Table tennis clubs and schools often have one coach for many players, and a player alone has nobody to return the ball. They need a table tennis ball serving robot that hangs on one end of an ordinary table, serves a repeatable drill, and collects the returned balls to serve them again. The player chooses speed, spin, rate and landing spots, some of them from a wired control box. Between sessions the robot is lifted off by one person and put in a cupboard.

We are a maker of sports equipment and sell from a catalogue. This is a mid-priced product: cost matters, but a drill that keeps jamming would come back to us. It works indoors, in dusty halls. We run a general plastics and metalworking shop with an assembly bench, and buy from the usual casting, moulding, machining, sheet-metal, rubber, wire, timber, printing and electronics suppliers.

| Need | Target or limit |
|---|---|
| Yearly volume | 2,000 |
| Ball | standard, 40 mm, 2.7 g |
| Ball speed | up to 15 m/s |
| Rate | 25 to 90 balls a minute |
| Landing area | both side lines, from 0.5 m past the net to the end line |
| Launch angle | 15° down to 25° up |
| Spin | top, back, side and mixtures |
| Returns caught | over 1.3 m of the 1.525 m table end, with our catch net fitted |
| Catch net | two 8 mm masts, 190 mm apart |
| Balls held | 100 |
| Table tops | 15 to 25 mm thick |
| Stored size | 500 x 500 x 1,200 mm |
| Mass | 10 kg |
| Supply | 24 V, 70 W when running |
| Jams | cleared by hand, without tools |
| Life | 500 hours of running |

## Design

**What the table and the ball ask for**

The head turns about an axis 285 mm behind the table's edge. To reach a side line 0.5 m past the net it must turn atan(762 / (1,370 + 500 + 285)) = 19.5°, so I give it 20° each way. At 90 balls a minute there are 0.67 s between balls, and a full 40° sweep has to fit in that. Every passage must let a 40 mm ball through with room for dirt and moulding tolerance, so I aim for 42 to 43 mm clear.

**Two wheels, not one**

A single wheel that throws the ball against a fixed plate gives it half the rim speed. For 15 m/s a 64 mm wheel would have to turn at 9,000 rpm, and speed and spin would be tied together. Two wheels do it at 4,500 rpm, and the difference between their speeds gives the spin. Turning the whole barrel 90° either way about its own axis turns topspin into sidespin.

Each wheel sits on a brushed 24 V motor of 15 W and 6,000 rpm, so the rim can reach 20 m/s. A ball at 15 m/s carries 0.5 x 0.0027 x 15² = 0.3 J, or 0.45 W at full rate, so the motors mainly restore the wheels' speed. The gap is 37 mm. The ball presses each 7 mm silicone tyre in by 1.5 mm.

**Lifting balls from below the table**

Returns leave the table at its surface, while the muzzle must stand about 250 mm above it, so the balls have to be lifted. A hopper above the head would still need a lift, and would put the stock at the top of the column. I store the balls low and push them up a tube as a column. About 15 balls stand in it, which weigh only 0.4 N.

The trays slope 7° inward to a trough with one outlet. Balls can bridge over an outlet, so a 60 rpm stirrer sweeps a close-wound spring over its near half. The spring bends aside where a ball cannot move.

Below, a wheel with four hooks takes one ball each and turns at 22.5 rpm for 90 a minute. Its gearmotor runs at 30 rpm and gives 1.0 N m. The plunger at the head, the retaining leaf and the column ask (3 + 1 + 0.4) N x 58 mm = 0.26 N m, and perhaps 0.6 with friction. The leaf keeps the column from falling back between hooks.

**A column that is also the ball path**

The 50 x 4 mm aluminium ball tube carries the head, so no separate mast is needed. An 18 mm post 100 mm behind it steadies the pan housing and hides the leads. The swivel hub turns on the tube itself, in a 42 mm long acetal bush with 0.25 mm play.

Panning the head alone keeps the inertia low: about 0.02 kg m² brought to 160°/s in 0.1 s asks 0.56 N m. A NEMA 17 stepper of 0.26 N m through 24 and 120 teeth holds 1.3 N m, and I count on 0.6 in motion, with a peak of 0.8 to cover friction. The sweep takes 40/160 + 0.1 = 0.35 s. The gears' 0.25 mm backlash at 60 mm radius is 0.24°, or 13 mm at the far end line.

**Tilt through a flexible bend**

Tilt runs from 20° down to 30° up. It is set by hand, because a drill keeps one launch angle. The balls turn from tube to barrel in a rubber elbow of 68 mm bend radius. A plain hose would flatten as it bends, so the elbow has 16 hollow folds. Disc springs clamp one cheek to a rubber washer with 150 N, which should hold about 1 N m against the head's 0.6, so the head does not drop when the lock knob is slack.

**Hanging on the table**

A screw clamp has to be tightened each time. Instead a tongue lies on the table and a brace bears under it, so the robot's weight closes the grip. I estimate the mass centre 210 mm behind the rear edge of the tongue's pad, where the tongue bears; the brace bears 70 mm ahead of that edge. At the 10 kg limit the brace pushes up with 98 x 210/70 = 294 N, and the tongue carries 392 N.

The brace is S355 tube, 12 x 2.5 mm. Its cross bar, bent by both legs and by the stop bolt, sees about 125 MPa at its middle, against a yield of 355. Stress and creep in the nylon post and tongue must still be worked out. Screwed rubber caps set it for tops of 15 to 25 mm.

**Making 2,000 a year**

- Housings, brackets and the feed wheel are moulded. ABS serves for covers, housings and the trough, glass-filled nylon for the clamp's post and tongue, the column foot, cheeks and the head's brackets, and acetal where parts slide.
- The trays are over 630 mm long. An injection tool of that size would be dear for 4,000 pieces, so they are vacuum-formed from ABS, which asks for open draft and an even wall.
- Deck, chassis, rear plate and motor plate are laser-cut steel of 1.5 and 2 mm, which needs no dedicated tools.
- Tube, post and barrel are machined from aluminium tube; pins and sleeves are turned.
- Rubber washers are die-cut, and tyres are moulded onto their hubs.

Motors, switches, sensors, disc springs, knobs and fasteners are bought.

**Leads past three moving joints**

Three leads rise inside the rear post's 12 mm bore. The wheel lead leaves the pan housing underneath and hangs in a loop, which gives slack for pan, tilt and roll. In the head it forks, and one branch runs in the hollow of the spin ring, away from the tyres. Each DC motor has its own current limit. All of them at their limits, with the stepper, draw 4.6 A, within a 5 A adapter.

**Building it and clearing a jam**

Deck, chassis, bars and column foot go together first, then the feed drive and main board, trough, clamp, column, pan drive, elbow and yoke. The head is built on its barrel and slid in; a keeper screw in the barrel's groove holds it. Shells, trays and the control box come last. For a jam at the feed wheel, two thumb screws free the left shell and three the clear plate over the feed wheel. For a ball stuck in the elbow, the head comes out. The keeper is a thumb screw, because a hex-key screw would ask for a tool. Four turns back, at 0.8 mm each, lift its tip and that of the roll knob out of the 2.5 mm deep groove. The keeper goes in without threadlocker; should it work loose, the roll knob's tip stands in the same groove.

**Check against the brief**

- Ball speed: to be tested; the 20 m/s rim leaves margin.
- Rate: the drive meets it, at 6.3 to 22.5 rpm. Whether the stirrer fills every pocket with dusty balls is to be tested; a missed pocket is a missed serve.
- Landing area: 20° against 19.5° meets the direction only if the robot hangs square and within 22 mm of the table's middle, for which a centring mark must be added; the length of the throw is to be tested. Corners closer to the net are out of reach.
- Launch angle: met, −20° to +30°. Full down is the elbow's tightest pose, an estimated 41.6 mm clear, to be tested.
- Spin: met in direction, by two wheel speeds and 90° of roll each way.
- Returns caught: the trays span 1.46 m outside and about 1.44 m inside, so the width is met; the catch with the net is to be tested.
- Net masts: met, 8.3 mm sockets 190 mm apart.
- Balls held: about 120 by estimate, to be tested.
- Table tops: met, caps screwed home for 25 mm and 11 mm out for 15 mm.
- Stored size: met, about 400 x 442 x 1,076 mm with the trays up and the net off; the control box, 34 mm thick, fits beside them.
- Mass: 8 kg is the planning figure, and a tally of the pieces comes nearer 9. Both are inside 10; to be weighed.
- Supply: not shown. 24 V x 2.8 A = 67 W is only 4% inside, on estimated currents. To be measured; above 70 W the wheels' top speed must come down.
- Jams: met in part, at the feed wheel by five thumb screws, and in the elbow by the keeper screw and the roll knob, both turned by hand. A ball stuck midway up the tube is out of reach, so a way to free it must still be found. The keeper's head stands 5 mm out of the ring. That it clears the wheel lead as the head rolls, and holds against the wheels' vibration, is to be tested.
- Life: to be tested; the wheel motors' brushes are the likely limit.
- Dusty halls: not shown; the shells' vents have no filter, and a run in dust must show if they need one.
- Volume: the processes suit 2,000 a year; the assembly time has to be worked out. Cost: not costed; quotes are needed before release.

Three more weak spots stay open. The robot leans about 5° under its own weight; the caps level it, but on a 15 mm top about 1.5° may remain, until the cap screws and their threads in the brace are made longer. The wheels run without speed feedback, so a repeatable drill isn't proven; if the speed drifts, each needs a sensor. And the wheel gap has no adjuster, so worn tyres grip less until the wheels are replaced, hub and tyre together; if they wear out within the 500 hours, an adjuster must be added.

design.py (build123d, millimetres) builds the pieces and their assembly, and ends with product, the parts list, where each made piece names the folder of its shop programs. Its other words: bodies: what moves as one, the first standing still; joins: how the copies of a body hold; joints: a tree, each at 0 in the pose drawn; holds_by: the pair that keeps a setting, or hand, or load; stops: copies that meet at the end of a range; couples: gears, screws, belts and cables; cables: drawn only; order: each copy with the way it comes from, and how far; show: about six seconds of the product at work; comes_out: pulls right out; flexes: a piece that bends as the hinge; carries: the load of its use; yearly: how many are made in a year; spec: the ratings, loads, sizes and flows of such a product; drives: what moves each axis; tools: tool points with their payload. Part 1 of 4:

FILE: design.py
"""X runs along the trays, -y toward the player, z up; the origin lies under the ball tube.
Pieces of the frame share that origin; those that turn or repeat have their own."""
import functools
import math

from build123d import *


# ---------------------------------------------------------------- shop sizes
WALL, THICK_WALL, DRAFT, RIB_DRAFT, PIN_DRAFT = 2.5, 3, 1, 0.5, 0.7
SHEET, BEND_R = 1.5, 1.5
CLEAR = {2.9: 3.2, 3: 3.4, 3.5: 4, 4: 4.5, 5: 5.5, 6: 6.6}
PILOT = {2.9: 2.45, 3.5: 2.95}  # at the mouth of the cored hole
INSERT_HOLE, STOP_INSERT_HOLE = 5, 7  # the size of the stock inserts' pilot ends; their knurls melt into the wall
CLINCH_HOLE, SMALL_CLINCH_HOLE, STANDOFF_D, STANDOFF_H = 5.4, 4.2, 4.2, 8
BOARD_T, BOARD_HOLE = 1.6, 3.2
PATH = 43  # clear way for the 40 ball

# ---------------------------------------------------------------- feeder box
BOX_HALF, BOX_FRONT, BOX_REAR, BOX_H, BOX_EDGE, SEAM = 73, -273, 47, 240, 5, 0.25
BOX_FLOOR, FEET, FOOT_PAD = 0.5, (61.5, -252, 16), (12, 1.5)  # rubber feet: x, front, rear
TAIL_END, TAIL_ROOT_Z, TAIL_END_Z = 115, 198, 221
PANEL, PANEL_X, PANEL_EDGE = (-231, 4, 10, 223), 87, 4
BOSS_D, BOSS_X = 90, 91
VENT_YS, VENT_Z, VENT_PITCH, VENT_ROWS, VENT_L, VENT_W = (-173, -136), 44, 5.5, 10, 33, 2.8
VENT_RECESS, VENT_DEPTH, VENT_SLOPE = (-197, -112, 35, 102.5), 4, 45
OPENING = (58, -262, 108)  # under the deck: half width, front, rear
LATCH_X, LATCH_Z = -12, 115
WELLS = [(-208, 150), (-20, 40), (-95, 32)]  # screw wells of the right shell
JACK_AT, SOCKET_AT = (-211, 24), (-186, 24)  # supply and control sockets in the right shell
CHASSIS_X, CHASSIS_ENDS, CHASSIS_FOOT = 24, (-270.1, 44.1), 18
CHASSIS_BACK = CHASSIS_X + SHEET
TOP_FLANGE, END_FLANGE_X, END_FLANGE_H = (57, -198, 20), -22, 40
DECK, DECK_T = (62, -268, 111.5), 2
DECK_Z = BOX_H + DECK_T
MAIN_BOARD, MAIN_BOARD_AT = (116, 84), (-182, 78)
PLUGS = {"supply": (7, -34), "control": (32, -34), "ball": (51, -4), "feed": (51, 12), "wheels": (34, 34), "stepper": (14, 34), "home": (-4, 34), "stirrer": (-34, 34)}  # on the main board
PLUG_H = 7
MAIN_BOARD_HOLES = [(u * (MAIN_BOARD[0] / 2 - 5), v * (MAIN_BOARD[1] / 2 - 5)) for u in (-1, 1) for v in (-1, 1)]

# ---------------------------------------------------------------- feed wheel and race
FEED_R, FEED_Z = 58, 168  # the balls' circle touches the tube's axis
FEED = (-FEED_R, FEED_Z)
HOOKS, POCKET_R, FEED_WHEEL_T, FEED_PHASE = 4, 21, 4, 30
HOOK_TIP, HOOK_RAMP = (58, 26, 4), (27, 15, 35)  # arcs: distance from the axis, degrees behind the pocket, radius
SPOUT_Y, CHUTE_R, CHUTE_Z, CHUTE_SLOPE = -190, 55, 242, 30
RACE_X, RACE_TOP, LOW_WALL, JAM_T = PATH / 2, 236.5, 18.5, 3
RACE_OUTLINE = [(-222, RACE_TOP, 3), (-222, 185, 20), (-152, 108, 20), (-90, 78, 30), (-10, 78, 20), (39, 128, 20), (39, RACE_TOP, 3)]
RACE_SCREWS, JAM_SCREWS = [(-58, 220), (-200, 178), (27, 132)], [(-130, 225), (-13, 87), (33, 215)]
GEARBOX, GEARBOX_PCD = (FEED[0], FEED_Z + 7), 31  # 37 mm gearmotor, shaft 7 off its centre
GEARBOX_HOLES = [(GEARBOX_PCD / 2 * math.cos(math.radians(a)), GEARBOX_PCD / 2 * math.sin(math.radians(a))) for a in (0, 60, 120, 180, 240, 300)]
SHAFT_COLLAR, SHAFT_SEAT, SHAFT_JOURNAL = (14, 18, 2), (12, -20.3), (7.95, -27)  # diameter, then the ends along x
SHAFT_FLAT, SHAFT_SOCKET, SHAFT_SCREW_X, SEAT_PLAY, CLIP_BUSH = 4.2, (6, 14), 11, 0.08, (8, 9.2)
LEAF_T, LEAF_W, LEAF_FOOT, LEAF_BEND_Z, LEAF_LEG, LEAF_ANGLE, LEAF_R = 0.3, 10, 126, 150, 55, 21, 2
LEAF_SCREWS, LEAF_WINDOW = [(0, 131), (0, 141)], (-6.5, 6.5, 147, 210)
EYE_AT, EYE_PITCH, EYE_NOSE = (-26, 120), 24, (6, 10)  # the ball sensor looks at each ball as its hook lifts it

# ---------------------------------------------------------------- stirrer
STIRRER, STIRRER_FACE, STIRRER_LEAD_HOLE = (-44, SPOUT_Y), 334, (36, -212)
STIRRER_MOTOR_D, STIRRER_MOTOR_L, STIRRER_SHAFT, STIRRER_BOSS = 25, 54, (4, 12, 1.5), (7, 2.5)  # 25 mm gearmotor; shaft: diameter, length, flat
STIRRER_HOLES = [(0, s * 8.5) for s in (-1, 1)]
STIRRER_HUB, STIRRER_SCREW_Z = (14, 5, 42), 8.5  # diameter, foot and top, over the motor's face
FINGER_D, FINGER_WIRE, FINGER_REACH, FINGER_Z = 8, 1.2, 42, 33

# ---------------------------------------------------------------- frame and table clamp
BAR_D, BAR_X, BAR_Z, BAR_ENDS, SADDLE_YS, SADDLE_D, SADDLE_FOOT = 18, 50, 260, (-264, 8), (-165, -60, -2), 14, 21
BAR_TAP, BAR_END_TAP = (10.5, 13.5), (14, 17)  # thread and drill depth
FOOT_HALF, FOOT_FRONT, FOOT_BASE_Z, FOOT_SHOULDER, FOOT_TOP, COLLAR_TOP, FOOT_DRAFT = 71, -38, 253, (64, 14, 276), 318, 330, 1.5
FOOT_SCREWS, FOOT_BOSSES = [(s * 52, y) for s in (-1, 1) for y in (35, 96)], [(s * 34, -26) for s in (-1, 1)]
COLLAR_SCREW_Z, TUBE_SPOT, POST_SPOT = 324, 27.2, 12
POST_FACE, POST_BACK, POST_HALF, POST_HEAD, POST_TOP, POST_FOOT_BACK = -268, -252, 28, 34, 505, -225
CHEEK_IN, TONGUE_HINGE, BRACE_HINGE, PIN_D, PIN_HOLE = 29, (-277, 510), (-276, 284), 6, 6.2
PIN_GROOVE, PIN_END = (5, 0.75), 2  # groove for DIN 6799 size 5
PIN_SHOULDER = POST_HEAD + 0.3
TONGUE_HALF, TONGUE_FRONT, TONGUE_BACK, TONGUE_TIP, TONGUE_HEEL = 28.5, -6.5, 5, -105, 24
TONGUE_CELLS = [(TONGUE_TIP + 4, -14.5), (-12, -6), (6, TONGUE_HEEL - 4)]  # rows of pockets, which leave a cross rib and a solid barrel round the pin
PAD_SIZE, PAD_Z = (52, 90, 4), -57
BRACE_D, BRACE_WALL, BRACE_HALF, BRACE_R, BRACE_AT, BRACE_TOP = 12, 2.5, 119, 55, (-11, -22), 199
LUG_T, LUG_X, CAP_D, CAP_L, CAP_FLOOR, BRACE_WASHER, WASHER_GAP = 3, 27, 17, 33, 11, (13, 6.2, 2.5), 2
BRACE_LEAN, CAP_SCREW, CAP_TAP = 22, (8, 25, 1.25), 28  # the caps are screwed home for a top of 25, and 11 out for one of 15
PLATE_HALF, PLATE_Z, PLATE_Y, END_POST = 120, (351, 472), -249, (100, -262)
PLATE_RIBS, PLATE_RIB_Z, PLATE_RIB_PITCH = 11, 380, 8
PLATE_SCREWS = [(s * 14, z) for s in (-1, 1) for z in (378, 450)]
REAR_Y, REAR_HALF, REAR_LEG, REAR_TOE, REAR_FEET = -42, 97.5, 30, -64, [(s * 19, -50) for s in (-1, 1)]
BLOCK_X, BLOCK_Y, BLOCK_Z, BLOCK_SCREW_X, BLOCK_SCREW_ZS = (54, 120), (-33, -18), (345, 472), 82, (382, 454)
BLOCK_RIDGE_X, MAST_AT, MAST_HOLE, MAST_BOSS = 61, (95, -21), 8.3, 14  # a socket for each 8 mm mast of the net
MAST_LEDGE = (5, 2.5)  # bore and thickness of the ledge that the mast stands on
TROUGH_HALF, TROUGH_RIM, TROUGH_MOUTH, TROUGH_SLOPE, SPOUT_D = 97, 368, 330, 7, 48.6
TROUGH_SCREW_Z, TROUGH_FRONT_X, TROUGH_REAR_X, WELL_END = 361, 63, 42, 274

# ---------------------------------------------------------------- trays, measured from their pivot
TRAY_X, TRAY_Y, TRAY_Z, TRAY_RISE = 110, -141, 455, 1.2
TRAY_T, TRAY_IN, TRAY_TIP, TRAY_RIM, TRAY_HALF, TRAY_FLANGE, TRAY_CORNER = 2, -12, 620, 17, 107.5, 8.5, 14
TRAY_FOOT = ((TRAY_IN, 102.5, -80), (590, 98, -13))  # foot of the walls: x, half width, z
TRAY_FLOOR = ((TRAY_IN, 14, -88), (562, 60, -29))  # flat of the floor channel
FLANGE_START, FLANGE_CORNER, NET_HOLE_D, NET_HOLE_XS = 17, 12, 3, range(105, 606, 100)
TRAY_LIP = TRAY_HALF + 0.1  # what is left of the flange beside the pivot
TRAY_STOP_Z, TRAY_STOP_H, TRAY_STOP_T = (377, 401), 7.5, 3
SLEEVE_D, SLEEVE_L, SLEEVE_FLANGE, SLEEVE_BORE, SLEEVE_HOLE = 7, 6.1, (13, 1.2), 4.2, 7.2
PIVOT_WASHER, PIVOT_BOSS, PIVOT_SINK = (13, 7.2, 2.5), 12, 0.6  # one on each side of the tray's wall: together they hold it with 1 N m

# ---------------------------------------------------------------- column and pan drive
TUBE_D, TUBE_WALL, TUBE_TOP, UPRIGHT_D, UPRIGHT_WALL, UPRIGHT_Y, UPRIGHT_TOP, TUBE_LEAD_IN = 50, 4, 662, 18, 3, 100, 572, 1
TUBE_JOURNAL, JOURNAL_FLAT, TUBE_SHOULDER, PAN_BORE, LIP_PLAY = 49.5, 23, 616, 49.75, 0.15  # the housing's lip stands where the flats end
TUBE_STEP, UPRIGHT_SPIGOT, SPIGOT_PLAY, UPRIGHT_EDGE = 12, (16, 7.2), 0.2, 0.5  # tube and post stand on the deck, which clocks them
HOUSING_COLLAR, HOUSING_Z, HOUSING_STEP, HOUSING_TOP = 532, 544, 620, 638.5
HOUSING_R, HOUSING_HALF, HOUSING_REAR, HOUSING_TRAY = 38, 29, 118, (42, 48, 146)
HOUSING_SCREW_Z, UPRIGHT_SCREW_Z, LEAD_HOLE, PLATE_LEAD_HOLE, LEAD_HOLE_D = 610, 557, (-16, 78), (0, 108), 12
PLATE_PINS, PLATE_PIN_D = [(s * 36, 93) for s in (-1, 1)], 4  # set the gears' centres
LID_Z = HOUSING_TOP + SHEET
COVER_STEPS = [(48, 44, 146, 650), (44, 46.5, 140, 699), (33, 52, 122, 739)]  # half width, front, rear, top
COVER_SCREWS, COVER_RIBS, COVER_RIB_PITCH = [(s * 35, y) for s in (-1, 1) for y in (57, 130)], 9, 6.5
MODULE, SECTOR_TEETH, SECTOR_CUT, PINION_TEETH, BACKLASH, SECTOR_Z = 1, 120, 17, 24, 0.25, (623.5, 629.5)
STEPPER_Y = MODULE * (SECTOR_TEETH + PINION_TEETH) / 2
STEPPER_HOLES = [(u * 15.5, v * 15.5) for u in (-1, 1) for v in (-1, 1)]  # NEMA 17
PINION_W, PINION_HUB, PINION_SCREW_Z = 7, (14, 13), 10
FLANK_ROOT, FLANK_LEAN, PAN_STOP, PAN_STOP_RIBS = 20, 8.6, 22, ((18, 10), (24, 7.4))  # ribs: place along the sector's flank, length
VANE_R, SENSOR_HOLE, SENSOR_PEG, SENSOR_EAR = 47, -10, 3.5, 2.5
BUSH_D, BUSH_BORE, BUSH_PRESS, BUSH_FLANGE = 54, 50.15, 0.06, 58  # the diameter is that at the small end of the drafted seat
SECTOR_SCREW, SECTOR_SEAT, SECTOR_PILOT, SECTOR_PIN = (0, 633), 36, 2.3, 3
HUB_FOOT, HUB_NECK, HUB_DISC, HUB_TOP, HUB_R, HUB_DISC_R = 621.5, 638, (641, 644.5), 676, 30, 41

# ---------------------------------------------------------------- yoke and tilt
TILT_Y, TILT_Z, TILT_RANGE, ROLL_RANGE, PAN_RANGE = -76, 749, (-20, 30), (-90, 90), (-20, 20)
TILT_SET = 6
YOKE_FOOT, YOKE_IN, YOKE_OUT, YOKE_NOSE, YOKE_SCREW_Y, YOKE_SCREW_Z, YOKE_SEAT = 644.8, 33, 42, 17.6, 19, 657, 35.5
FACET = [(38, 30, 645), (YOKE_OUT, -12, 645), (YOKE_OUT, -41, 731)]
YOKE_SCREWS = [(s * YOKE_SCREW_Y, YOKE_SCREW_Z) for s in (-1, 1)]
TRIM_T, ELBOW_R, ELBOW_WALL, ELBOW_RIB_R, ELBOW_RIBS, CUFF_WALL, CUFF_GRIP = 0.8, 68, 1.2, 28, 16, 2.3, 0.5
RING_R, RING_FRONT, RING_REAR, RING_END, EAR_X, EAR_HALF = 43, -38, -18, -9, (27.2, 31), 10.5  # from the tilt axis
ROLL_BUSH_FACE, ROLL_BUSH_FLOOR, ROLL_BUSH_STEP, THROAT_END, THROAT_D, CUFF_START, ROLL_LOCK_HOLE = -38.5, -18.2, -16, -1, 46, -10, 5.2
BARB_D, BARB_L = 46.8, 3
ROLL_LOCK_Y, ROLL_NUT_X, ROLL_LUG_R = -28.5, 34.8, 38.5
KEEPER_NUT_R, KEEPER_SEAT, KEEPER_SINK = 31.3, 39.2, 10.2  # the screw under the ring that keeps the head in
TILT_HEAD, TILT_KNURL, TILT_SEAT, TILT_JOURNAL = (14, 1.5, 27.45), (8.1, 30.6), 8.04, 7.95  # the head bears at x 27.45
TILT_SQUARE, SQUARE_PLAY = 6, 0.25  # the handwheel's drive, across its flats, and the play at the mouth of its hole
HANDWHEEL_D, HANDWHEEL_Z, HANDWHEEL_WEB, HANDWHEEL_FLUTES, DIAL_D = 56, (1.5, 19.5), (14, 16.5), 20, 49
DISC_SPRINGS, SPRING_WASHER = (16, 8.2, 2.1), (16, 8.4, 1.6)  # a pack of four discs, 3.6 high when free, between two washers
HANDWHEEL_HUB = DISC_SPRINGS[2] + 2 * SPRING_WASHER[2]
TILT_SQUARE_START, TILT_SHAFT_TAP = YOKE_OUT + HANDWHEEL_HUB - 0.5, (9, 11.5)
TILT_SHAFT_END, TILT_STUD_END, FRICTION_WASHER = YOKE_OUT + HANDWHEEL_WEB[0], YOKE_OUT - 1, (20, 8.2, 2.5)

# ---------------------------------------------------------------- head, measured from the nip
NIP_Y = -83  # from the tilt axis
BARREL_D, BARREL_BORE, BARREL_ENDS, BARREL_JOURNAL, BARREL_SLOT = 50, 42, (-35.5, 64.5), (49.9, 44), (17, 42, 3)
BARREL_GROOVE = (45, 5.4, ROLL_LOCK_Y - NIP_Y)  # diameter, width, middle
SPIN_RING_Y, SPIN_RING_R, SPIN_TICKS = (36, 44.4), 35, 24
LEAD_WAY_R, LEAD_GATES, LEAD_GATE_W = 30.2, (239, 330), 12  # the upper motor's lead lies in the hollow of the spin ring
PLUNGER_Y, PLUNGER_GATE = 41, 38.8  # the way left beside its nose
WHEEL_D, WHEEL_W, WHEEL_GAP, TYRE_T = 64, 15, 37, 7  # soft tyres, each pressed in 1.5 by the ball
WHEEL_Z = (WHEEL_D + WHEEL_GAP) / 2
CARRIER_X, CARRIER_Y, CARRIER_HALF, CARRIER_SCREW_YS, CARRIER_SEAT = (25.5, 28.5), (-28, 35.5), 18, (-20, 27), 29
MOTOR_X, MOTOR_D, MOTOR_L, MOTOR_PITCH, MOTOR_SHAFT = 13.5, 35.8, 40, 25, 3.17  # 3540 size
MOTOR_COVER_D, MOTOR_COVER_L, MOTOR_COVER_PITCH = 58, 32, 50
GUARD_R, GUARD_L, GUARD_CHORD = 41, 38, 4
GUARD_SCREWS = [(36.8 * math.sin(math.radians(a)), -36.8 * math.cos(math.radians(a))) for a in (-50, 0, 50)]
ARBOR_FLANGE, ARBOR_SPIGOT, ARBOR_FLAT, ARBOR_SCREW_Z, ARBOR_BORE = (14, -10, -3), (7.95, 7.3), 3.2, -6.5, (3.175, 9)

# ---------------------------------------------------------------- control box, measured from the middle of its face
CASE, CASE_WALL, CASE_AT, CASE_TURN = (170, 192, 32), 2.2, (180, -321), -28
CASE_SCREWS = [(u * 77, v * 88) for u in (-1, 1) for v in (-1, 1)]
OVERLAY, PANEL_BOARD, PANEL_BOARD_Z = (153, 170, 0.3), (-74, 74, -54, 81), -8
PANEL_BOARD_HOLES = [(-69, 76), (69, 76), (-69, -49), (69, -49), (-3, 5), (0, -49)]
PANEL_PLUG = (-8, 40)
DISPLAY_AT, DIGIT, DIGIT_PITCH = (-33, 61), (12.6, 19), 13.3
DIGITS = [(DISPLAY_AT[0] + k * DIGIT_PITCH, DISPLAY_AT[1]) for k in (-1, 0, 1)]
ROUND_KEY, SQUARE_KEY, KEY_PLAY, SPOT_PITCH, PAIR_XS = 8.4, 14, 0.6, 12.2, (10, 52)
ORANGE_KEYS = [(k * SPOT_PITCH, -37) for k in range(-5, 6)] + [(x, 34) for x, _ in DIGITS] + [(x, 67) for x in PAIR_XS]
RED_KEYS, GREY_KEYS = [(x, 44) for x in PAIR_XS], [(x, 21) for x in PAIR_XS]
MODE_KEYS, START_KEY = [(-39, -13), (39, -13), (DISPLAY_AT[0], 15)], (0, -13)
ROUND_KEYS, SQUARE_KEYS = ORANGE_KEYS + RED_KEYS + GREY_KEYS, MODE_KEYS + [START_KEY]
KEY_ROOF, KEY_PIP = 4.4, 2.9  # over the board
SIDE_Z, ROCKER_Y, FUSE_Y, RELIEF_X = -22, 27, -23, -5


# ================================================================ sketches
def sin(angle):
    return math.sin(math.radians(angle))


def cos(angle):
    return math.cos(math.radians(angle))


def tan(angle):
    return math.tan(math.radians(angle))


def polar(r, angle, centre=(0, 0)):
    return (centre[0] + r * cos(angle), centre[1] + r * sin(angle))


def sketch_of(edges):
    face = Face(Wire(edges))
    return face if face.normal_at().Z > 0 else Face(Wire([e.reversed() for e in face.outer_wire().order_edges()][::-1]))


def outline(corners):
    """A closed sketch through corners (u, v), or (u, v, radius) where they are round."""
    points, turns = [Vector(c[0], c[1]) for c in corners], []
    for k, (corner, p) in enumerate(zip(corners, points)):
        r = corner[2] if len(corner) > 2 else 0
        a, b = (points[k - 1] - p).normalized(), (points[(k + 1) % len(points)] - p).normalized()
        half = a.get_angle(b) / 2
        turns.append((p + a * (r / tan(half)), p + (a + b).normalized() * (r / sin(half) - r), p + b * (r / tan(half))) if r else (p, None, p))
    edges = []
    for (start, middle, end), following in zip(turns, turns[1:] + turns[:1]):
        if middle is not None:
            edges.append(Edge.make_three_point_arc(start, middle, end))
        if (following[0] - end).length > 1e-6:
            edges.append(Edge.make_line(end, following[0]))
    return sketch_of(edges)


def rect(u0, u1, v0, v1, r=0):
    return outline([(u0, v0, r), (u1, v0, r), (u1, v1, r), (u0, v1, r)])


def centred(at, w, h, r=0):
    return rect(at[0] - w / 2, at[0] + w / 2, at[1] - h / 2, at[1] + h / 2, r)


def disc(at, d):
    return sketch_of([Edge.make_circle(d / 2, Plane((at[0], at[1], 0)))])


def belt(circles):
    """The sketch that a belt encloses, laid anticlockwise round circles (u, v, radius); it passes inside those of negative radius."""
    runs = []
    for (u0, v0, r0), (u1, v1, r1) in zip(circles, circles[1:] + circles[:1]):
        out = math.degrees(math.atan2(v1 - v0, u1 - u0) - math.acos((r0 - r1) / math.hypot(u1 - u0, v1 - v0)))
        runs.append((polar(r0, out, (u0, v0)), polar(r1, out, (u1, v1)), out))
    edges = []
    for (u, v, r), before, after in zip(circles, runs[-1:] + runs[:-1], runs):
        sweep = (after[2] - before[2]) % 360 - (360 if r < 0 else 0)
        if r:
            edges.append(Edge.make_three_point_arc(before[1], polar(r, before[2] + sweep / 2, (u, v)), after[0]))
        edges.append(Edge.make_line(after[0], after[1]))
    return sketch_of(edges)


def flatted(d, flat):
    """A round of diameter d with a flat at that distance from its middle, on the +v side."""
    half = math.sqrt(d * d / 4 - flat * flat)
    return sketch_of([Edge.make_three_point_arc((-half, flat), (0, -d / 2), (half, flat)), Edge.make_line((half, flat), (-half, flat))])


def inset(sketch, by):
    return sketch_of(sketch.outer_wire().offset_2d(-by).edges()) if by else sketch


def band(edges, width):
    """A wall of even width along a line."""
    return sketch_of(Wire(edges).offset_2d(width / 2).edges())


def arc(centre, r, start, end):
    return Edge.make_three_point_arc(*(polar(r, a, centre) for a in (start, (start + end) / 2, end)))


def tooth_edges(teeth, angles, closed):
    """Involute teeth of 20 degrees that stand at the given angles."""
    pitch = MODULE * teeth / 2
    base, root, tip = pitch * cos(20), pitch - 1.25 * MODULE, pitch + MODULE
    involute = lambda r: math.degrees(math.tan(a := math.acos(min(base / r, 1))) - a)
    half = lambda r: math.degrees((math.pi * MODULE / 2 - BACKLASH / 2) / (2 * pitch)) + involute(pitch) - involute(r)
    radii, edges = [root + (tip - root) * k / 5 for k in range(6)], []
    for a in angles:
        edges.append(Edge.make_spline([Vector(*polar(r, a - half(r))) for r in radii]))
        edges.append(arc((0, 0), tip, a - half(tip), a + half(tip)))
        edges.append(Edge.make_spline([Vector(*polar(r, a + half(r))) for r in radii[::-1]]))
        if closed or a != angles[-1]:
            edges.append(arc((0, 0), root, a + half(root), a + 360 / teeth - half(root)))
    return edges


# ================================================================ features of the part being built
# A sketch is drawn in the two coordinates across its axis: (y, z) for "x", (x, z) for "y", (x, y) for "z".
PLANES = {"x": (Plane.YZ, 1), "y": (Plane.XZ, -1), "z": (Plane.XY, 1)}


def prism(sketch, axis, start, end, draft=0):
    """The sketch drawn from start to end along the axis; it narrows toward end by the draft."""
    plane, way = PLANES[axis]
    length = abs(end - start)
    solid = Solid.extrude_taper(sketch, (0, 0, length), draft) if draft else Solid.extrude(sketch, (0, 0, length))
    if (end - start) * way < 0:
        solid = solid.mirror(Plane.XY)
    return solid.moved(plane.offset(start * way).location)


def rod(at, d, axis, start, end, draft=0):
    """A round of diameter d at start, which narrows toward end by the draft."""
    origin = {"x": (start, at[0], at[1]), "y": (at[0], start, at[1]), "z": (at[0], at[1], start)}[axis]
    plane = Plane(origin, z_dir=tuple(math.copysign(1, end - start) * (axis == a) for a in "xyz"))
    length = abs(end - start)
    return Solid.make_cone(d / 2, d / 2 - length * tan(draft), length, plane) if draft else Solid.make_cylinder(d / 2, length, plane)


def lathed(corners, axis="z", at=(0, 0)):
    """The half section (radius, place along the axis) turned about the axis."""
    solid = Solid.revolve(outline(corners).moved(Plane.XZ.location), 360, Axis.Z)
    return solid.moved({"x": Pos(0, *at) * Rot(0, 90, 0), "y": Pos(at[0], 0, at[1]) * Rot(-90, 0, 0), "z": Pos(*at, 0)}[axis])


def pad(sketch, axis, start, end, draft=0):
    add(prism(sketch, axis, start, end, draft))


def pocket(sketches, axis, start, end, draft=0):
    add([prism(s, axis, start, end, draft) for s in (sketches if isinstance(sketches, list) else [sketches])], mode=Mode.SUBTRACT)


def bosses(places, d, axis, start, end, draft=0):
    add([rod(at, d, axis, start, end, draft) for at in places])


def holes(places, d, axis, start, end, draft=0):
    add([rod(at, d, axis, start, end, draft) for at in places], mode=Mode.SUBTRACT)


def drilled(at, d, core, axis, start, thread, depth):
    """A blind hole: d for the length thread, then the core size to depth, ending in the drill's point. Lengths are signed."""
    point = math.copysign(core / 2 / tan(59), depth)
    step = [(d / 2, start + thread), (core / 2, start + thread)] if core < d else []
    add(lathed([(0, start), (d / 2, start), *step, (core / 2, start + depth), (0, start + depth + point)], axis, at), mode=Mode.SUBTRACT)


def edges_at(part, axis, place):
    """The outer edges of the flat faces that lie at that place on the axis."""
    k = "xyz".index(axis)
    flat = [f for f in part.faces() if all(abs(tuple(p)[k] - place) < 0.01 for p in (f.bounding_box().min, f.bounding_box().max))]
    return [e for f in flat for e in f.outer_wire().edges()]


def bent(a, corner, b, t=SHEET, r=BEND_R):
    """The section of a sheet with one bend; a, corner and b lie on the outside of the bend."""
    a, corner, b = (Vector(*p) for p in (a, corner, b))
    u, v = (a - corner).normalized(), (b - corner).normalized()
    across = lambda p, q: (q - p * p.dot(q)).normalized() * t
    inner = corner + (u + v).normalized() * (t / sin(u.get_angle(v) / 2))
    return outline([(p.X, p.Y, radius) for p, radius in ((a, 0), (corner, r + t), (b, 0), (b + across(v, u), 0), (inner, r), (a + across(u, v), 0))])


# ================================================================ feeder box
def shell_skin(side, wall):
    """The outside of a feeder shell, or with a wall the room in it."""
    profile = outline([(BOX_FRONT, BOX_FLOOR, 7.5), (BOX_REAR, BOX_FLOOR, 20), (BOX_REAR, TAIL_ROOT_Z, 6), (TAIL_END, TAIL_END_Z, 8), (TAIL_END, BOX_H, 8), (BOX_FRONT, BOX_H, 7.5)])
    with BuildPart() as skin:
        pad(inset(profile, wall), "x", side * (SEAM - 0.2 * wall), side * (BOX_HALF - wall), DRAFT)
        fillet(edges_at(skin, "x", side * (BOX_HALF - wall)), BOX_EDGE - wall)
        pad(inset(rect(*PANEL, 14), wall), "x", side * (BOX_HALF - wall), side * (PANEL_X - wall), 8)
        fillet(edges_at(skin, "x", side * (PANEL_X - wall)), PANEL_EDGE - wall)
        pocket(inset(rect(*VENT_RECESS, 6), -wall * tan(VENT_SLOPE / 2)), "x", side * (PANEL_X - wall), side * (PANEL_X - wall - VENT_DEPTH), VENT_SLOPE)
        bosses([FEED], BOSS_D - 2 * wall, "x", side * (PANEL_X - wall), side * (BOSS_X - wall), 15)
        if not wall:
            fillet(edges_at(skin, "x", side * BOSS_X), 1.5)
    return skin.part


def shell_opening(side):
    half, front, rear = OPENING
    return prism(outline([(-side, front - 1), (side * half, front, 6), (side * half, rear, 6), (-side, rear + 1)]), "z", BOX_H - 5, BOX_H + 1)


def latch_holes():
    """The thumb screws' holes and seats in the left shell."""
    ends = ((BOX_FRONT, 1), (BOX_REAR, -1))
    return [lathed([(0, y - 60 * s), (6.5, y - 60 * s), (6.5, y + 0.5 * s), (2.25, y + 0.5 * s), (2.25, y + 4 * s), (0, y + 4 * s)], "y", (LATCH_X, LATCH_Z)) for y, s in ends]


def feeder_shell(side):
    with BuildPart() as shell:
        add(shell_skin(side, 0))
        add(shell_skin(side, WALL), mode=Mode.SUBTRACT)
        add(shell_opening(side), mode=Mode.SUBTRACT)
        vents = [centred((y, VENT_Z + k * VENT_PITCH), VENT_L, VENT_W, 1) for y in VENT_YS for k in range(VENT_ROWS)]
        pocket(vents, "x", side * (PANEL_X - VENT_DEPTH - 4), side * PANEL_X)
        if side < 0:
            add(latch_holes(), mode=Mode.SUBTRACT)
        else:
            bosses(WELLS, 16, "x", PANEL_X - 1, CHASSIS_BACK, DRAFT)
            holes(WELLS, 11.2, "x", PANEL_X + 1, CHASSIS_BACK + WALL, DRAFT)
            holes(WELLS, CLEAR[4], "x", CHASSIS_X, CHASSIS_X + 6)
            holes([JACK_AT], 8.2, "x", PANEL_X - 4, PANEL_X + 1)
            holes([SOCKET_AT], 12.2, "x", PANEL_X - 4, PANEL_X + 1)
    return shell.part


def make_left_shell():
    return feeder_shell(-1)


def make_right_shell():
    return feeder_shell(1)


LEFT_BAR_SCREWS, RIGHT_BAR_SCREWS = ([(s * BAR_X, y) for y in SADDLE_YS] for s in (-1, 1))
BAR_SCREWS = LEFT_BAR_SCREWS + RIGHT_BAR_SCREWS
MAIN_STANDOFFS = [(MAIN_BOARD_AT[0] + u, MAIN_BOARD_AT[1] + v) for u, v in MAIN_BOARD_HOLES]
GEARBOX_SCREWS = [(GEARBOX[0] + u, GEARBOX[1] + v) for u, v in GEARBOX_HOLES[:4]]
EYE_SCREWS = [(EYE_AT[0], EYE_AT[1] + s * EYE_PITCH / 2) for s in (-1, 1)]
CHASSIS_WINDOWS = [(-226, -138, 50, 106), (-185, -92, 132, 215), (-116, -40, 48, 138), (-30, 22, 58, 98)]
CHASSIS_OUTLINE = [(-266, 236, 3), (-266, 45, 10), (-244, CHASSIS_FOOT, 10), (0, CHASSIS_FOOT, 10), (40, 60, 10), (40, 236, 3)]


def eye_window():
    return centred(EYE_AT, EYE_NOSE[0] + 0.6, EYE_NOSE[1] + 0.6, 0.8)


def make_chassis():
    """Carries the feed drive and the main board under the deck."""
    with BuildPart() as chassis:
        pad(outline(CHASSIS_OUTLINE), "x", CHASSIS_X, CHASSIS_BACK)
        pad(bent((CHASSIS_X, BOX_H - 10), (CHASSIS_X, BOX_H), (TOP_FLANGE[0], BOX_H)), "y", *TOP_FLANGE[1:])
        for y, way in zip(CHASSIS_ENDS, (1, -1)):
            pad(bent((CHASSIS_BACK, y + 10 * way), (CHASSIS_BACK, y), (END_FLANGE_X, y)), "z", LATCH_Z - END_FLANGE_H / 2, LATCH_Z + END_FLANGE_H / 2)
            holes([(LATCH_X, LATCH_Z)], CLINCH_HOLE, "y", y - 2, y + 2)
        across = ("x", CHASSIS_X - 1, CHASSIS_BACK + 1)
        holes(WELLS + RACE_SCREWS, CLINCH_HOLE, *across)
        holes(MAIN_STANDOFFS, STANDOFF_D, *across)
        holes(GEARBOX_SCREWS, CLEAR[3], *across)
        holes([FEED], 12.2, *across)
        holes(LEAF_SCREWS + EYE_SCREWS, SMALL_CLINCH_HOLE, *across)
        pocket([rect(*LEAF_WINDOW, 1.5), eye_window(), *(rect(*window, 12) for window in CHASSIS_WINDOWS)], *across)
        holes(RIGHT_BAR_SCREWS, CLEAR[5], "z", BOX_H - 2, BOX_H + 1)
        holes(FOOT_BOSSES[1:], CLEAR[3.5], "z", BOX_H - 2, BOX_H + 1)
    return chassis.part


def make_deck():
    with BuildPart() as deck:
        pad(rect(-DECK[0], DECK[0], *DECK[1:], 6), "z", BOX_H, DECK_Z)
        through = ("z", BOX_H - 1, DECK_Z + 1)
        pocket(flatted(TUBE_D + 0.6, TUBE_STEP + SPIGOT_PLAY / 2).rotate(Axis.Z, -90), *through)
        holes([(0, 0)], PATH + 0.6, *through)
        pocket(Pos(0, UPRIGHT_Y) * flatted(UPRIGHT_SPIGOT[0] + SPIGOT_PLAY, UPRIGHT_SPIGOT[1] + SPIGOT_PLAY / 2), *through)
        holes([(0, SPOUT_Y)], SPOUT_D + 1.2, *through)
        holes(BAR_SCREWS, CLEAR[5], *through)
        holes(FOOT_BOSSES, CLEAR[3.5], *through)
        holes(FOOT_SCREWS + REAR_FEET, CLINCH_HOLE, *through)
        holes([STIRRER_LEAD_HOLE], LEAD_HOLE_D, *through)
    return deck.part


def chute_wall(offset, run):
    """A line beside the balls' way from the spout down the chute; offset is positive below it."""
    centre, r, turn = (SPOUT_Y + CHUTE_R, CHUTE_Z), CHUTE_R + offset, 270 - CHUTE_SLOPE
    start = 180 + math.degrees(math.asin((CHUTE_Z - RACE_TOP + 2) / r))
    return [arc(centre, r, start, turn), Edge.make_line(polar(r, turn, centre), polar(run, -CHUTE_SLOPE, polar(r, turn, centre)))]


def wheel_wall(r, start):
    """A line round the feed wheel and up to the tube."""
    return [arc(FEED, r, start, 360), Edge.make_line((FEED[0] + r, FEED_Z), (FEED[0] + r, RACE_TOP - 2))]


def make_ball_race():
    """Leads the balls from the spout, round the feed wheel, into the tube."""
    beside = (PATH + THICK_WALL) / 2
    with BuildPart() as race:
        pad(outline(RACE_OUTLINE), "x", CHASSIS_X, RACE_X)
        for line in (chute_wall(beside, 42), chute_wall(-beside, 26), wheel_wall(FEED_R + beside, 191)):
            pad(band(line, THICK_WALL), "x", RACE_X, -RACE_X, PIN_DRAFT)
        pad(band(wheel_wall(FEED_R - beside, 150), THICK_WALL), "x", RACE_X, RACE_X - LOW_WALL, PIN_DRAFT)  # low, for the hooks to pass: strips the ball off them
        bosses(JAM_SCREWS, 11.4, "x", RACE_X, -RACE_X, PIN_DRAFT)
        holes(JAM_SCREWS, 6.8, "x", CHASSIS_X, 9 - RACE_X, PIN_DRAFT)
        holes(JAM_SCREWS, INSERT_HOLE, "x", -RACE_X, 9 - RACE_X, RIB_DRAFT)
        across = ("x", RACE_X - 1, CHASSIS_BACK)
        holes([GEARBOX], 44, *across)
        holes(RACE_SCREWS, CLEAR[4], *across)
        holes(LEAF_SCREWS + EYE_SCREWS, 7.2, *across)
        pocket([rect(*LEAF_WINDOW, 1.5), eye_window()], *across)
    return race.part


def make_jam_plate():
    """Closes the race; it comes off by its three thumb screws, to clear a jam."""
    with BuildPart() as plate:
        pad(outline(RACE_OUTLINE), "z", 0, JAM_T)
        holes(JAM_SCREWS, CLEAR[4], "z", 0, JAM_T)
        holes([FEED], CLIP_BUSH[1] + 0.1, "z", 0, JAM_T)
    return plate.part


def make_feed_wheel():
    """Four hooks, which lean back and so push the ball up and off; the ramp before each lets one ball in."""
    arcs = [(*polar(r, k * 360 / HOOKS - behind), radius) for k in range(HOOKS) for r, behind, radius in (HOOK_RAMP, HOOK_TIP, (FEED_R, 0, -POCKET_R))]
    seat, end = SHAFT_SEAT
    play = SEAT_PLAY / 2 + (FEED_WHEEL_T / 2 - end) * tan(RIB_DRAFT)  # the bore is closest under the hooks
    with BuildPart() as wheel:
        pad(belt(arcs), "z", FEED_WHEEL_T / 2, -FEED_WHEEL_T / 2, DRAFT)
        pad(flatted(seat + 7, SHAFT_FLAT + 3.5), "z", 0, end, RIB_DRAFT)
        pocket(flatted(seat + 2 * play, SHAFT_FLAT + play), "z", end, FEED_WHEEL_T / 2, RIB_DRAFT)
    return wheel.part


def make_feed_shaft():
    """Takes the gearmotor's 6 shaft, and drives the wheel by a flat 1.8 deep."""
    (collar, top, shoulder), (seat, step), (journal, end) = SHAFT_COLLAR, SHAFT_SEAT, SHAFT_JOURNAL
    with BuildPart() as shaft:
        add(lathed([(0, top), (collar / 2 - 0.4, top), (collar / 2, top - 0.4), (collar / 2, shoulder), (seat / 2, shoulder), (seat / 2, step + 0.4), (seat / 2 - 0.4, step),
                    (journal / 2, step), (journal / 2, end + 0.4), (journal / 2 - 0.4, end), (0, end)]))
        pocket(rect(-seat, seat, SHAFT_FLAT, seat), "z", shoulder, step)
        drilled((0, 0), SHAFT_SOCKET[0], SHAFT_SOCKET[0], "z", top, 0, -SHAFT_SOCKET[1])
        holes([(0, SHAFT_SCREW_X)], 4, "y", 0, collar)
    return shaft.part


def make_stirrer():
    """Turns beside the trough's outlet, and carries the fingers; one set screw holds it on the shaft's flat, another grips them."""
    (d, foot, top), (shaft, end, _) = STIRRER_HUB, STIRRER_SHAFT
    with BuildPart() as stirrer:
        add(lathed([(0, foot), (d / 2 - 0.5, foot), (d / 2, foot + 0.5), (d / 2, top - 1.5), (d / 2 - 1.5, top), (0, top)]))
        drilled((0, 0), shaft, shaft, "z", foot, 0, end + 0.5 - foot)
        holes([(0, STIRRER_SCREW_Z)], 3, "y", 0, d)
        holes([(0, FINGER_Z)], FINGER_D + 0.2, "x", -d, d)
        holes([(0, 0)], 4, "z", FINGER_Z, top)
    return stirrer.part


def make_stirrer_fingers():
    """A close-wound spring: its two ends sweep over the near half of the outlet, and bend aside where a ball can't give way."""
    with BuildPart() as spring:
        bosses([(0, 0)], FINGER_D, "z", 0, 2 * FINGER_REACH)
        holes([(0, 0)], FINGER_D - 2 * FINGER_WIRE, "z", 0, 2 * FINGER_REACH)
    return spring.part


def make_retaining_spring():
    """A pawl: a rising ball bends it 13 aside with 0.9 N, at 350 MPa, and it springs back to stand as a strut under the column."""
    x = CHASSIS_BACK + LEAF_T
    with BuildPart() as leaf:
        pad(bent((x, LEAF_FOOT), (x, LEAF_BEND_Z), polar(LEAF_LEG, 90 + LEAF_ANGLE, (x, LEAF_BEND_Z)), LEAF_T, LEAF_R), "y", -LEAF_W / 2, LEAF_W / 2)
        holes(LEAF_SCREWS, CLEAR[3], "x", CHASSIS_X, x + 1)
    return leaf.part


def make_main_board():
    with BuildPart() as board:
        pad(centred((0, 0), *MAIN_BOARD), "z", 0, BOARD_T)
        holes(MAIN_BOARD_HOLES, BOARD_HOLE, "z", 0, BOARD_T)
    return board.part


# ================================================================ frame and table clamp
def make_bar():
    length = BAR_ENDS[1] - BAR_ENDS[0]
    with BuildPart() as bar:
        bosses([(0, 0)], BAR_D, "y", 0, length)
        drilled((0, 0), 6, 5, "y", 0, *BAR_END_TAP)
        for y in SADDLE_YS:
            drilled((0, y - BAR_ENDS[0]), 5, 4.2, "z", -BAR_D / 2, *BAR_TAP)
    return bar.part


def make_saddle():
    height = BAR_Z - DECK_Z
    with BuildPart() as saddle:
        bosses([(0, 0)], SADDLE_FOOT, "z", 0, THICK_WALL, DRAFT)
        bosses([(0, 0)], SADDLE_D, "z", 0, height - 6.5, DRAFT)
        holes([(0, height)], BAR_D, "y", -SADDLE_D, SADDLE_D)
        holes([(0, 0)], CLEAR[5] + 0.5, "z", 0, height, DRAFT)
    return saddle.part


def foot_skin(wall):
    """The outside of the column foot, or with a wall the room in it."""
    half, rear, top = FOOT_SHOULDER
    with BuildPart() as skin:
        for sketch, z in ((rect(-FOOT_HALF, FOOT_HALF, FOOT_FRONT, TAIL_END, 10), FOOT_BASE_Z), (rect(-half, half, FOOT_FRONT + 1.5, rear, 7), top),
                          (belt([(0, 0, 33.5), (24, TAIL_END - 6.5, 6), (-24, TAIL_END - 6.5, 6)]), FOOT_TOP)):
            with BuildPart(mode=Mode.ADD) as tier:
                pad(inset(sketch, wall), "z", DECK_Z, z - wall, FOOT_DRAFT)
                if not wall:
                    fillet(edges_at(tier, "z", z), 1.5)
    return skin.part


def bar_notches():
    return [prism(outline([(x - 10, DECK_Z - 1), (x + 10, DECK_Z - 1), (x + 9.5, BAR_Z + 9.6, 9.3), (x - 9.5, BAR_Z + 9.6, 9.3)]), "y", FOOT_FRONT - 1, FOOT_FRONT + 7) for x in (-BAR_X, BAR_X)]


def spot_hole(axis, at, seat, depth, d=CLEAR[4], spot=8.4):
    """A radial screw's hole with the flat seat for its head; depth is signed."""
    far = seat - math.copysign(150, depth)
    return lathed([(0, far), (spot / 2, far), (spot / 2, seat), (d / 2, seat), (d / 2, seat + depth), (0, seat + depth)], axis, at)


def post_screw_hole(z):
    return spot_hole("y", (0, z), UPRIGHT_Y + POST_SPOT, -4, CLEAR[3], 6.6)


def foot_screw_holes():
    return [spot_hole("x", (0, COLLAR_SCREW_Z), s * TUBE_SPOT, -4 * s) for s in (-1, 1)] + [post_screw_hole(COLLAR_SCREW_Z)]


def make_column_foot():
    with BuildPart() as foot:
        add(foot_skin(0))
        add(foot_skin(THICK_WALL), mode=Mode.SUBTRACT)
        for y, d, collar in ((0, TUBE_D + 0.7, 58), (UPRIGHT_Y, UPRIGHT_D + 0.5, 25.4)):
            bosses([(0, y)], collar, "z", FOOT_TOP - 2, COLLAR_TOP, DRAFT)
            holes([(0, y)], d, "z", COLLAR_TOP, FOOT_TOP - THICK_WALL, RIB_DRAFT)
            holes([(0, y)], d + 1.6, "z", COLLAR_TOP, COLLAR_TOP - 1, 45)
        add(bar_notches(), mode=Mode.SUBTRACT)
        bosses(FOOT_SCREWS, 10.5, "z", FOOT_BASE_Z - 1, DECK_Z, DRAFT)
        holes(FOOT_SCREWS, CLEAR[4] + 0.2, "z", DECK_Z, FOOT_BASE_Z, PIN_DRAFT)
        bosses(FOOT_BOSSES, 7.5, "z", FOOT_SHOULDER[2] - 1, DECK_Z, RIB_DRAFT)
        holes(FOOT_BOSSES, PILOT[3.5] + 0.1, "z", DECK_Z, FOOT_SHOULDER[2] - WALL, RIB_DRAFT)
        add(foot_screw_holes(), mode=Mode.SUBTRACT)
    return foot.part

def make_clamp_post():
    """Stands on the front ends of the bars, and carries the tongue, the brace and the front plate."""
    right = [(BAR_X - 3, BAR_Z), (BAR_X - 3, 273), (POST_HALF, 300, 12), (POST_HALF, 396, 10), (POST_HEAD, 406, 4), (POST_HEAD, POST_TOP)]
    floor, sockets = POST_FACE + 4, [(-BAR_X, BAR_Z), (BAR_X, BAR_Z)]
    with BuildPart() as post:
        pad(outline(right + [(-p[0], *p[1:]) for p in right[::-1]]), "y", POST_FACE, POST_BACK, RIB_DRAFT)
        pad(belt([(-BAR_X, BAR_Z, 13.5), (BAR_X, BAR_Z, 13.5)]), "y", POST_FACE, POST_FOOT_BACK, RIB_DRAFT)
        # ribbed from behind
        cells = [rect(1.5, POST_HALF - 3.5, z, z + 29, 2) for z in (300, 332, 364)] + [outline([(1.5, 273.8, 2), (42.6, 273.8, 0.8), (POST_HALF - 2.5, 297, 2), (1.5, 297, 2)])]
        cells += [outline([(1.5, 396, 2), (POST_HALF - 3.5, 396, 2), (POST_HEAD - 3.5, 408, 2), (POST_HEAD - 3.5, 433, 2), (1.5, 433, 2)])] + [rect(1.5, POST_HEAD - 3.5, z, z + 31, 2) for z in (436, 470)]
        pocket(cells + [sketch_of(c.mirror(Plane.YZ).edges()) for c in cells], "y", POST_BACK, floor, RIB_DRAFT)
        pocket(outline([(u * x, BAR_Z + z, r) for u in (1, -1) for x, z, r in ((44.5, -10.5 * u, 1), (BAR_X - 12.4, -4.5 * u, 8), (BAR_X - 12.4, 4.5 * u, 8), (44.5, 10.5 * u, 1))]), "y", POST_FOOT_BACK, floor, RIB_DRAFT)
        bosses(PLATE_SCREWS, 8, "y", floor, POST_BACK, RIB_DRAFT)
        holes(PLATE_SCREWS, PILOT[3.5], "y", POST_BACK, floor, PIN_DRAFT)
        bosses([(0, BAR_Z)], 14, "y", floor, POST_FACE + 12, RIB_DRAFT)
        holes([(0, BAR_Z)], STOP_INSERT_HOLE, "y", POST_FACE, POST_FACE + 12, RIB_DRAFT)
        holes(sockets, BAR_D + 0.95, "y", POST_FOOT_BACK, floor, RIB_DRAFT)
        holes(sockets, CLEAR[6], "y", POST_FACE, floor)
        for (y, z), low in ((TONGUE_HINGE, 410), (BRACE_HINGE, BRACE_HINGE[1] - 7.5)):
            for s in (-1, 1):
                with BuildPart() as ear:
                    pad(rect(s * CHEEK_IN, s * POST_HEAD, low, z + 7.5), "y", POST_FACE, y - 7.5, RIB_DRAFT)
                    fillet([e for e in edges_at(ear, "y", y - 7.5) if e.length < 6], 7)
            holes([(y, z)], PIN_HOLE, "x", -POST_HEAD - 1, POST_HEAD + 1)
    return post.part


def make_tongue():
    """Swings up to lie on the table; its heel then bears on top of the post."""
    with BuildPart() as tongue:
        pad(rect(-TONGUE_HALF, TONGUE_HALF, TONGUE_TIP, TONGUE_HEEL, 3), "y", TONGUE_BACK, TONGUE_FRONT, RIB_DRAFT)
        fillet(edges_at(tongue, "y", TONGUE_FRONT), 2)
        pocket([rect(k * 13 - 5, k * 13 + 5, *row, 1) for k in (-1.5, -0.5, 0.5, 1.5) for row in TONGUE_CELLS], "y", TONGUE_BACK, TONGUE_FRONT + 3.2, DRAFT)
        for s in (-1, 1):  # seats of the friction washers that keep it out
            pocket(centred((s * CHEEK_IN, 0), 2 * WASHER_GAP, BRACE_WASHER[0] + 1.5), "y", TONGUE_FRONT, TONGUE_BACK, RIB_DRAFT)
        holes([(0, 0)], PIN_HOLE, "x", -TONGUE_HALF - 1, TONGUE_HALF + 1)
    return tongue.part


def make_tongue_pad():
    with BuildPart() as rubber:
        pad(centred((0, 0), *PAD_SIZE[:2], 3), "z", 0, PAD_SIZE[2])
    return rubber.part


def make_hinge_pin():
    r, root, land = PIN_D / 2, PIN_GROOVE[0] / 2, PIN_SHOULDER + PIN_GROOVE[1]
    half = [(r, PIN_SHOULDER), (root, PIN_SHOULDER), (root, land), (r, land), (r, land + PIN_END - 0.4), (r - 0.4, land + PIN_END), (0, land + PIN_END)]
    with BuildPart() as pin:
        add(lathed([(radius, -z) for radius, z in half[::-1]] + half))
    return pin.part


def make_brace():
    """Leans forward until its caps bear under the table top."""
    y, z = BRACE_AT
    with BuildPart() as brace:
        with BuildLine() as path:
            FilletPolyline((-BRACE_HALF, y, BRACE_TOP), (-BRACE_HALF, y, z), (BRACE_HALF, y, z), (BRACE_HALF, y, BRACE_TOP), radius=BRACE_R)
        with BuildSketch(Plane((-BRACE_HALF, y, BRACE_TOP))):
            Circle(BRACE_D / 2)
            Circle(BRACE_D / 2 - BRACE_WALL, mode=Mode.SUBTRACT)
        sweep(path=path.line)
        holes([(s * BRACE_HALF, y) for s in (-1, 1)], CAP_SCREW[0], "z", BRACE_TOP, BRACE_TOP - CAP_TAP)
    return brace.part


def make_brace_lug():
    away = math.degrees(math.atan2(BRACE_AT[1], BRACE_AT[0]))
    with BuildPart() as lug:
        pad(belt([(0, 0, 7), (*polar(9.5, away - 90, BRACE_AT), 0), (*polar(9.5, away + 90, BRACE_AT), 0)]), "z", 0, LUG_T)
        holes([BRACE_AT], BRACE_D, "z", 0, LUG_T)
        holes([(0, 0)], PIN_HOLE + 0.1, "z", 0, LUG_T)
    return lug.part


def make_brace_cap():
    """Moulded over the head of its screw; its skirt grips the brace, and keeps the setting."""
    low, bore = CAP_FLOOR - CAP_L, BRACE_D / 2 - 0.15
    with BuildPart() as cap:
        add(lathed([(0, 0), (bore, 0), (bore, low), (CAP_D / 2 - 1, low), (CAP_D / 2, CAP_FLOOR, 4), (0, CAP_FLOOR)]))
        add(make_cap_screw(), mode=Mode.SUBTRACT)
    return cap.part


TRAY_PIVOTS = [(s * TRAY_X, TRAY_Z) for s in (-1, 1)]


def tray_stop(side, root, top):
    """A rib with three gussets; its face leans as the tray's end does, which bears on all of it."""
    face = lambda z: TRAY_X + TRAY_IN / cos(TRAY_RISE) + (TRAY_Z - z) * tan(TRAY_RISE) + 0.05
    low, high = TRAY_STOP_Z
    solids = [prism(outline([(side * (face(z) - back), z) for z, back in ((low, 0), (high, 0), (high, TRAY_STOP_T), (low, TRAY_STOP_T))]), "y", root, top, RIB_DRAFT)]
    for z in (low + 2, (low + high) / 2, high - 2):
        x = face(z) - TRAY_STOP_T + 0.5
        section = lambda y, reach, t: (Plane.XZ.offset(-y) * rect(side * (x - reach), side * x, z - t / 2, z + t / 2)).outer_wire()
        solids.append(Solid.make_loft([section(root, TRAY_STOP_H, 1.8), section(top, 1, 1.4)], ruled=True))
    return solids


def make_front_plate():
    (low, top), face = PLATE_Z, PLATE_Y - THICK_WALL
    with BuildPart() as plate:
        pad(rect(-PLATE_HALF, PLATE_HALF, low, top, 3), "y", PLATE_Y, face)
        for s in (-1, 1):
            inner, outer = s * END_POST[0], s * PLATE_HALF
            with BuildPart() as end_post:
                pad(rect(inner, outer, low, top, 3), "y", face, END_POST[1], DRAFT)
                fillet(edges_at(end_post, "y", END_POST[1]), 2.5)
            pocket(inset(rect(inner, outer, low, top, 4), WALL), "y", PLATE_Y, END_POST[1] + WALL, DRAFT)
            add([prism(rect(s * (POST_HEAD + 1), inner + s, z - 2.2, z + 2.2), "y", face, face - 1.5, 20) for z in (PLATE_RIB_Z + k * PLATE_RIB_PITCH for k in range(PLATE_RIBS))])
            pad(rect(s * (POST_HEAD + 1), inner + 3 * s, top - WALL, top), "y", face, face - 5, DRAFT)
            add(tray_stop(s, PLATE_Y, PLATE_Y + TRAY_STOP_H))
        bosses(TRAY_PIVOTS, PIVOT_BOSS, "y", END_POST[1] + 1, PLATE_Y - PIVOT_SINK, DRAFT)
        holes(TRAY_PIVOTS, INSERT_HOLE, "y", PLATE_Y - PIVOT_SINK, END_POST[1] + WALL, RIB_DRAFT)
        holes(PLATE_SCREWS, CLEAR[3.5], "y", PLATE_Y, face)
        holes([(s * TROUGH_FRONT_X, TROUGH_SCREW_Z) for s in (-1, 1)], CLEAR[4], "y", PLATE_Y, face)
    return plate.part


BLOCK_SCREWS = [(s * BLOCK_SCREW_X, z) for s in (-1, 1) for z in BLOCK_SCREW_ZS]
REAR_OUTLINE = [(REAR_LEG, DECK_Z + 10), (REAR_LEG, PLATE_Z[0], 10), (REAR_HALF, PLATE_Z[0], 2), (REAR_HALF, PLATE_Z[1], 2)]
REAR_OUTLINE += [(-p[0], *p[1:]) for p in REAR_OUTLINE[::-1]]


def make_rear_plate():
    back = REAR_Y + SHEET
    with BuildPart() as plate:
        pad(outline(REAR_OUTLINE), "y", REAR_Y, back)
        pad(bent((back, DECK_Z + 10), (back, DECK_Z), (REAR_TOE, DECK_Z)), "x", -REAR_LEG, REAR_LEG)
        holes(BLOCK_SCREWS, CLEAR[3.5], "y", REAR_Y, back)
        holes([(s * TROUGH_REAR_X, TROUGH_SCREW_Z) for s in (-1, 1)], CLEAR[4], "y", REAR_Y, back)
        holes(REAR_FEET, CLEAR[4], "z", DECK_Z, DECK_Z + SHEET)
    return plate.part


def mast_socket(side):
    """Two cores, which meet half way; the lower one ends in a spigot, round which the ledge forms."""
    centre, middle, (bore, t) = (side * MAST_AT[0], MAST_AT[1]), sum(BLOCK_Z) / 2, MAST_LEDGE
    lower, upper = (rod(centre, MAST_HOLE + 2 * abs(end - tip) * tan(RIB_DRAFT), "z", end, tip, RIB_DRAFT) for end, tip in ((BLOCK_Z[0] - 60, middle - t), (BLOCK_Z[1] + 60, middle)))
    return [lower + rod(centre, bore, "z", middle - t, middle, DRAFT), upper]


def hinge_block(side):
    """Carries a tray's rear pivot and stop, and a mast of the net; it is open toward the rear plate."""
    (face, back), (low, top), seat, floor = BLOCK_Y, BLOCK_Z, REAR_Y + SHEET, BLOCK_Y[1] - WALL
    body = rect(side * BLOCK_X[0], side * BLOCK_X[1], low, top, 4)
    screws, pivot, (x, y), r = [(side * BLOCK_SCREW_X, z) for z in BLOCK_SCREW_ZS], [(side * TRAY_X, TRAY_Z)], MAST_AT, MAST_BOSS / 2
    with BuildPart() as block:
        pad(body, "y", face, back, DRAFT)
        fillet(edges_at(block, "y", back), 1.5)
        pocket(inset(body, WALL), "y", face, floor, DRAFT)
        for z in (*BLOCK_SCREW_ZS, sum(BLOCK_SCREW_ZS) / 2):
            pad(rect(side * (BLOCK_X[0] + 2), side * (BLOCK_X[1] - 2), z - 0.9, z + 0.9), "y", floor, face + 1.5, RIB_DRAFT)
        pad(rect(side * (BLOCK_SCREW_X - 0.9), side * (BLOCK_SCREW_X + 0.9), low + 2, top - 2), "y", floor, face + 1.5, RIB_DRAFT)
        pad(rect(side * (BLOCK_RIDGE_X - 2.5), side * (BLOCK_RIDGE_X + 2.5), low + 3, top - 3, 1), "y", back, back + 1.5, 20)
        pad(rect(side * (x - r), side * (x + r), low + 2, top - 2), "y", floor, y - r, DRAFT)
        with BuildPart() as ridge:
            pad(rect(side * (x - r), side * (x + r), low + 0.3, top - 0.3), "y", floor, y + r, DRAFT)
            fillet([e for e in edges_at(ridge, "y", y + r) if e.length > 2 * MAST_BOSS], 4)
        bosses(screws, 7.8, "y", floor, seat, RIB_DRAFT)
        holes(screws, PILOT[3.5], "y", seat, floor, RIB_DRAFT)
        bosses(pivot, PIVOT_BOSS, "y", floor, face + PIVOT_SINK, DRAFT)
        holes(pivot, INSERT_HOLE, "y", face + PIVOT_SINK, floor, RIB_DRAFT)
        add(tray_stop(side, y - r, face - TRAY_STOP_H))
        add(mast_socket(side), mode=Mode.SUBTRACT)
    return block.part


def make_left_hinge_block():
    return hinge_block(-1)


def make_right_hinge_block():
    return hinge_block(1)


def trough_skin(wall):
    """The outside of the trough with its funnel and spout, or with a wall the room in it."""
    r, z, far = SPOUT_D / 2 - wall, TROUGH_MOUTH + wall, 200
    mouth = r + (z - BOX_H) * tan(RIB_DRAFT)
    with BuildPart() as skin:
        pad(inset(rect(-TROUGH_HALF, TROUGH_HALF, PLATE_Y, REAR_Y, 8), wall), "z", TROUGH_RIM, BOX_H, RIB_DRAFT)
        add(lathed([(0, BOX_H), (r, BOX_H), (mouth, z, 4 + wall), (far, z + (far - mouth) * tan(TROUGH_SLOPE)), (far, TROUGH_RIM), (0, TROUGH_RIM)], "z", (0, SPOUT_Y)), mode=Mode.INTERSECT)
    return skin.part


STIRRER_SCREWS = [(STIRRER[0] + u, STIRRER[1] + v) for u, v in STIRRER_HOLES]


def make_trough():
    """The stirrer's motor hangs in a well beside the spout."""
    r, top = STIRRER_MOTOR_D / 2 + 0.3, STIRRER_FACE + THICK_WALL
    splay = (STIRRER_FACE - WELL_END) * tan(RIB_DRAFT)
    with BuildPart() as trough:
        add(trough_skin(0))
        add(trough_skin(WALL), mode=Mode.SUBTRACT)
        add(lathed([(0, top), (r + WALL + splay, top, 1.5), (r + WALL + splay, STIRRER_FACE), (r + WALL, WELL_END, 1.5), (0, WELL_END)], "z", STIRRER))
        holes([STIRRER], 2 * (r + splay), "z", WELL_END, STIRRER_FACE, RIB_DRAFT)
        holes([STIRRER], STIRRER_BOSS[0] + 0.2, "z", STIRRER_FACE, top)
        holes(STIRRER_SCREWS, CLEAR[3], "z", STIRRER_FACE, top)
        for x, y in ((TROUGH_FRONT_X, PLATE_Y), (TROUGH_REAR_X, REAR_Y)):
            holes([(-x, TROUGH_SCREW_Z), (x, TROUGH_SCREW_Z)], CLEAR[4], "y", y - 4, y + 4)
    return trough.part
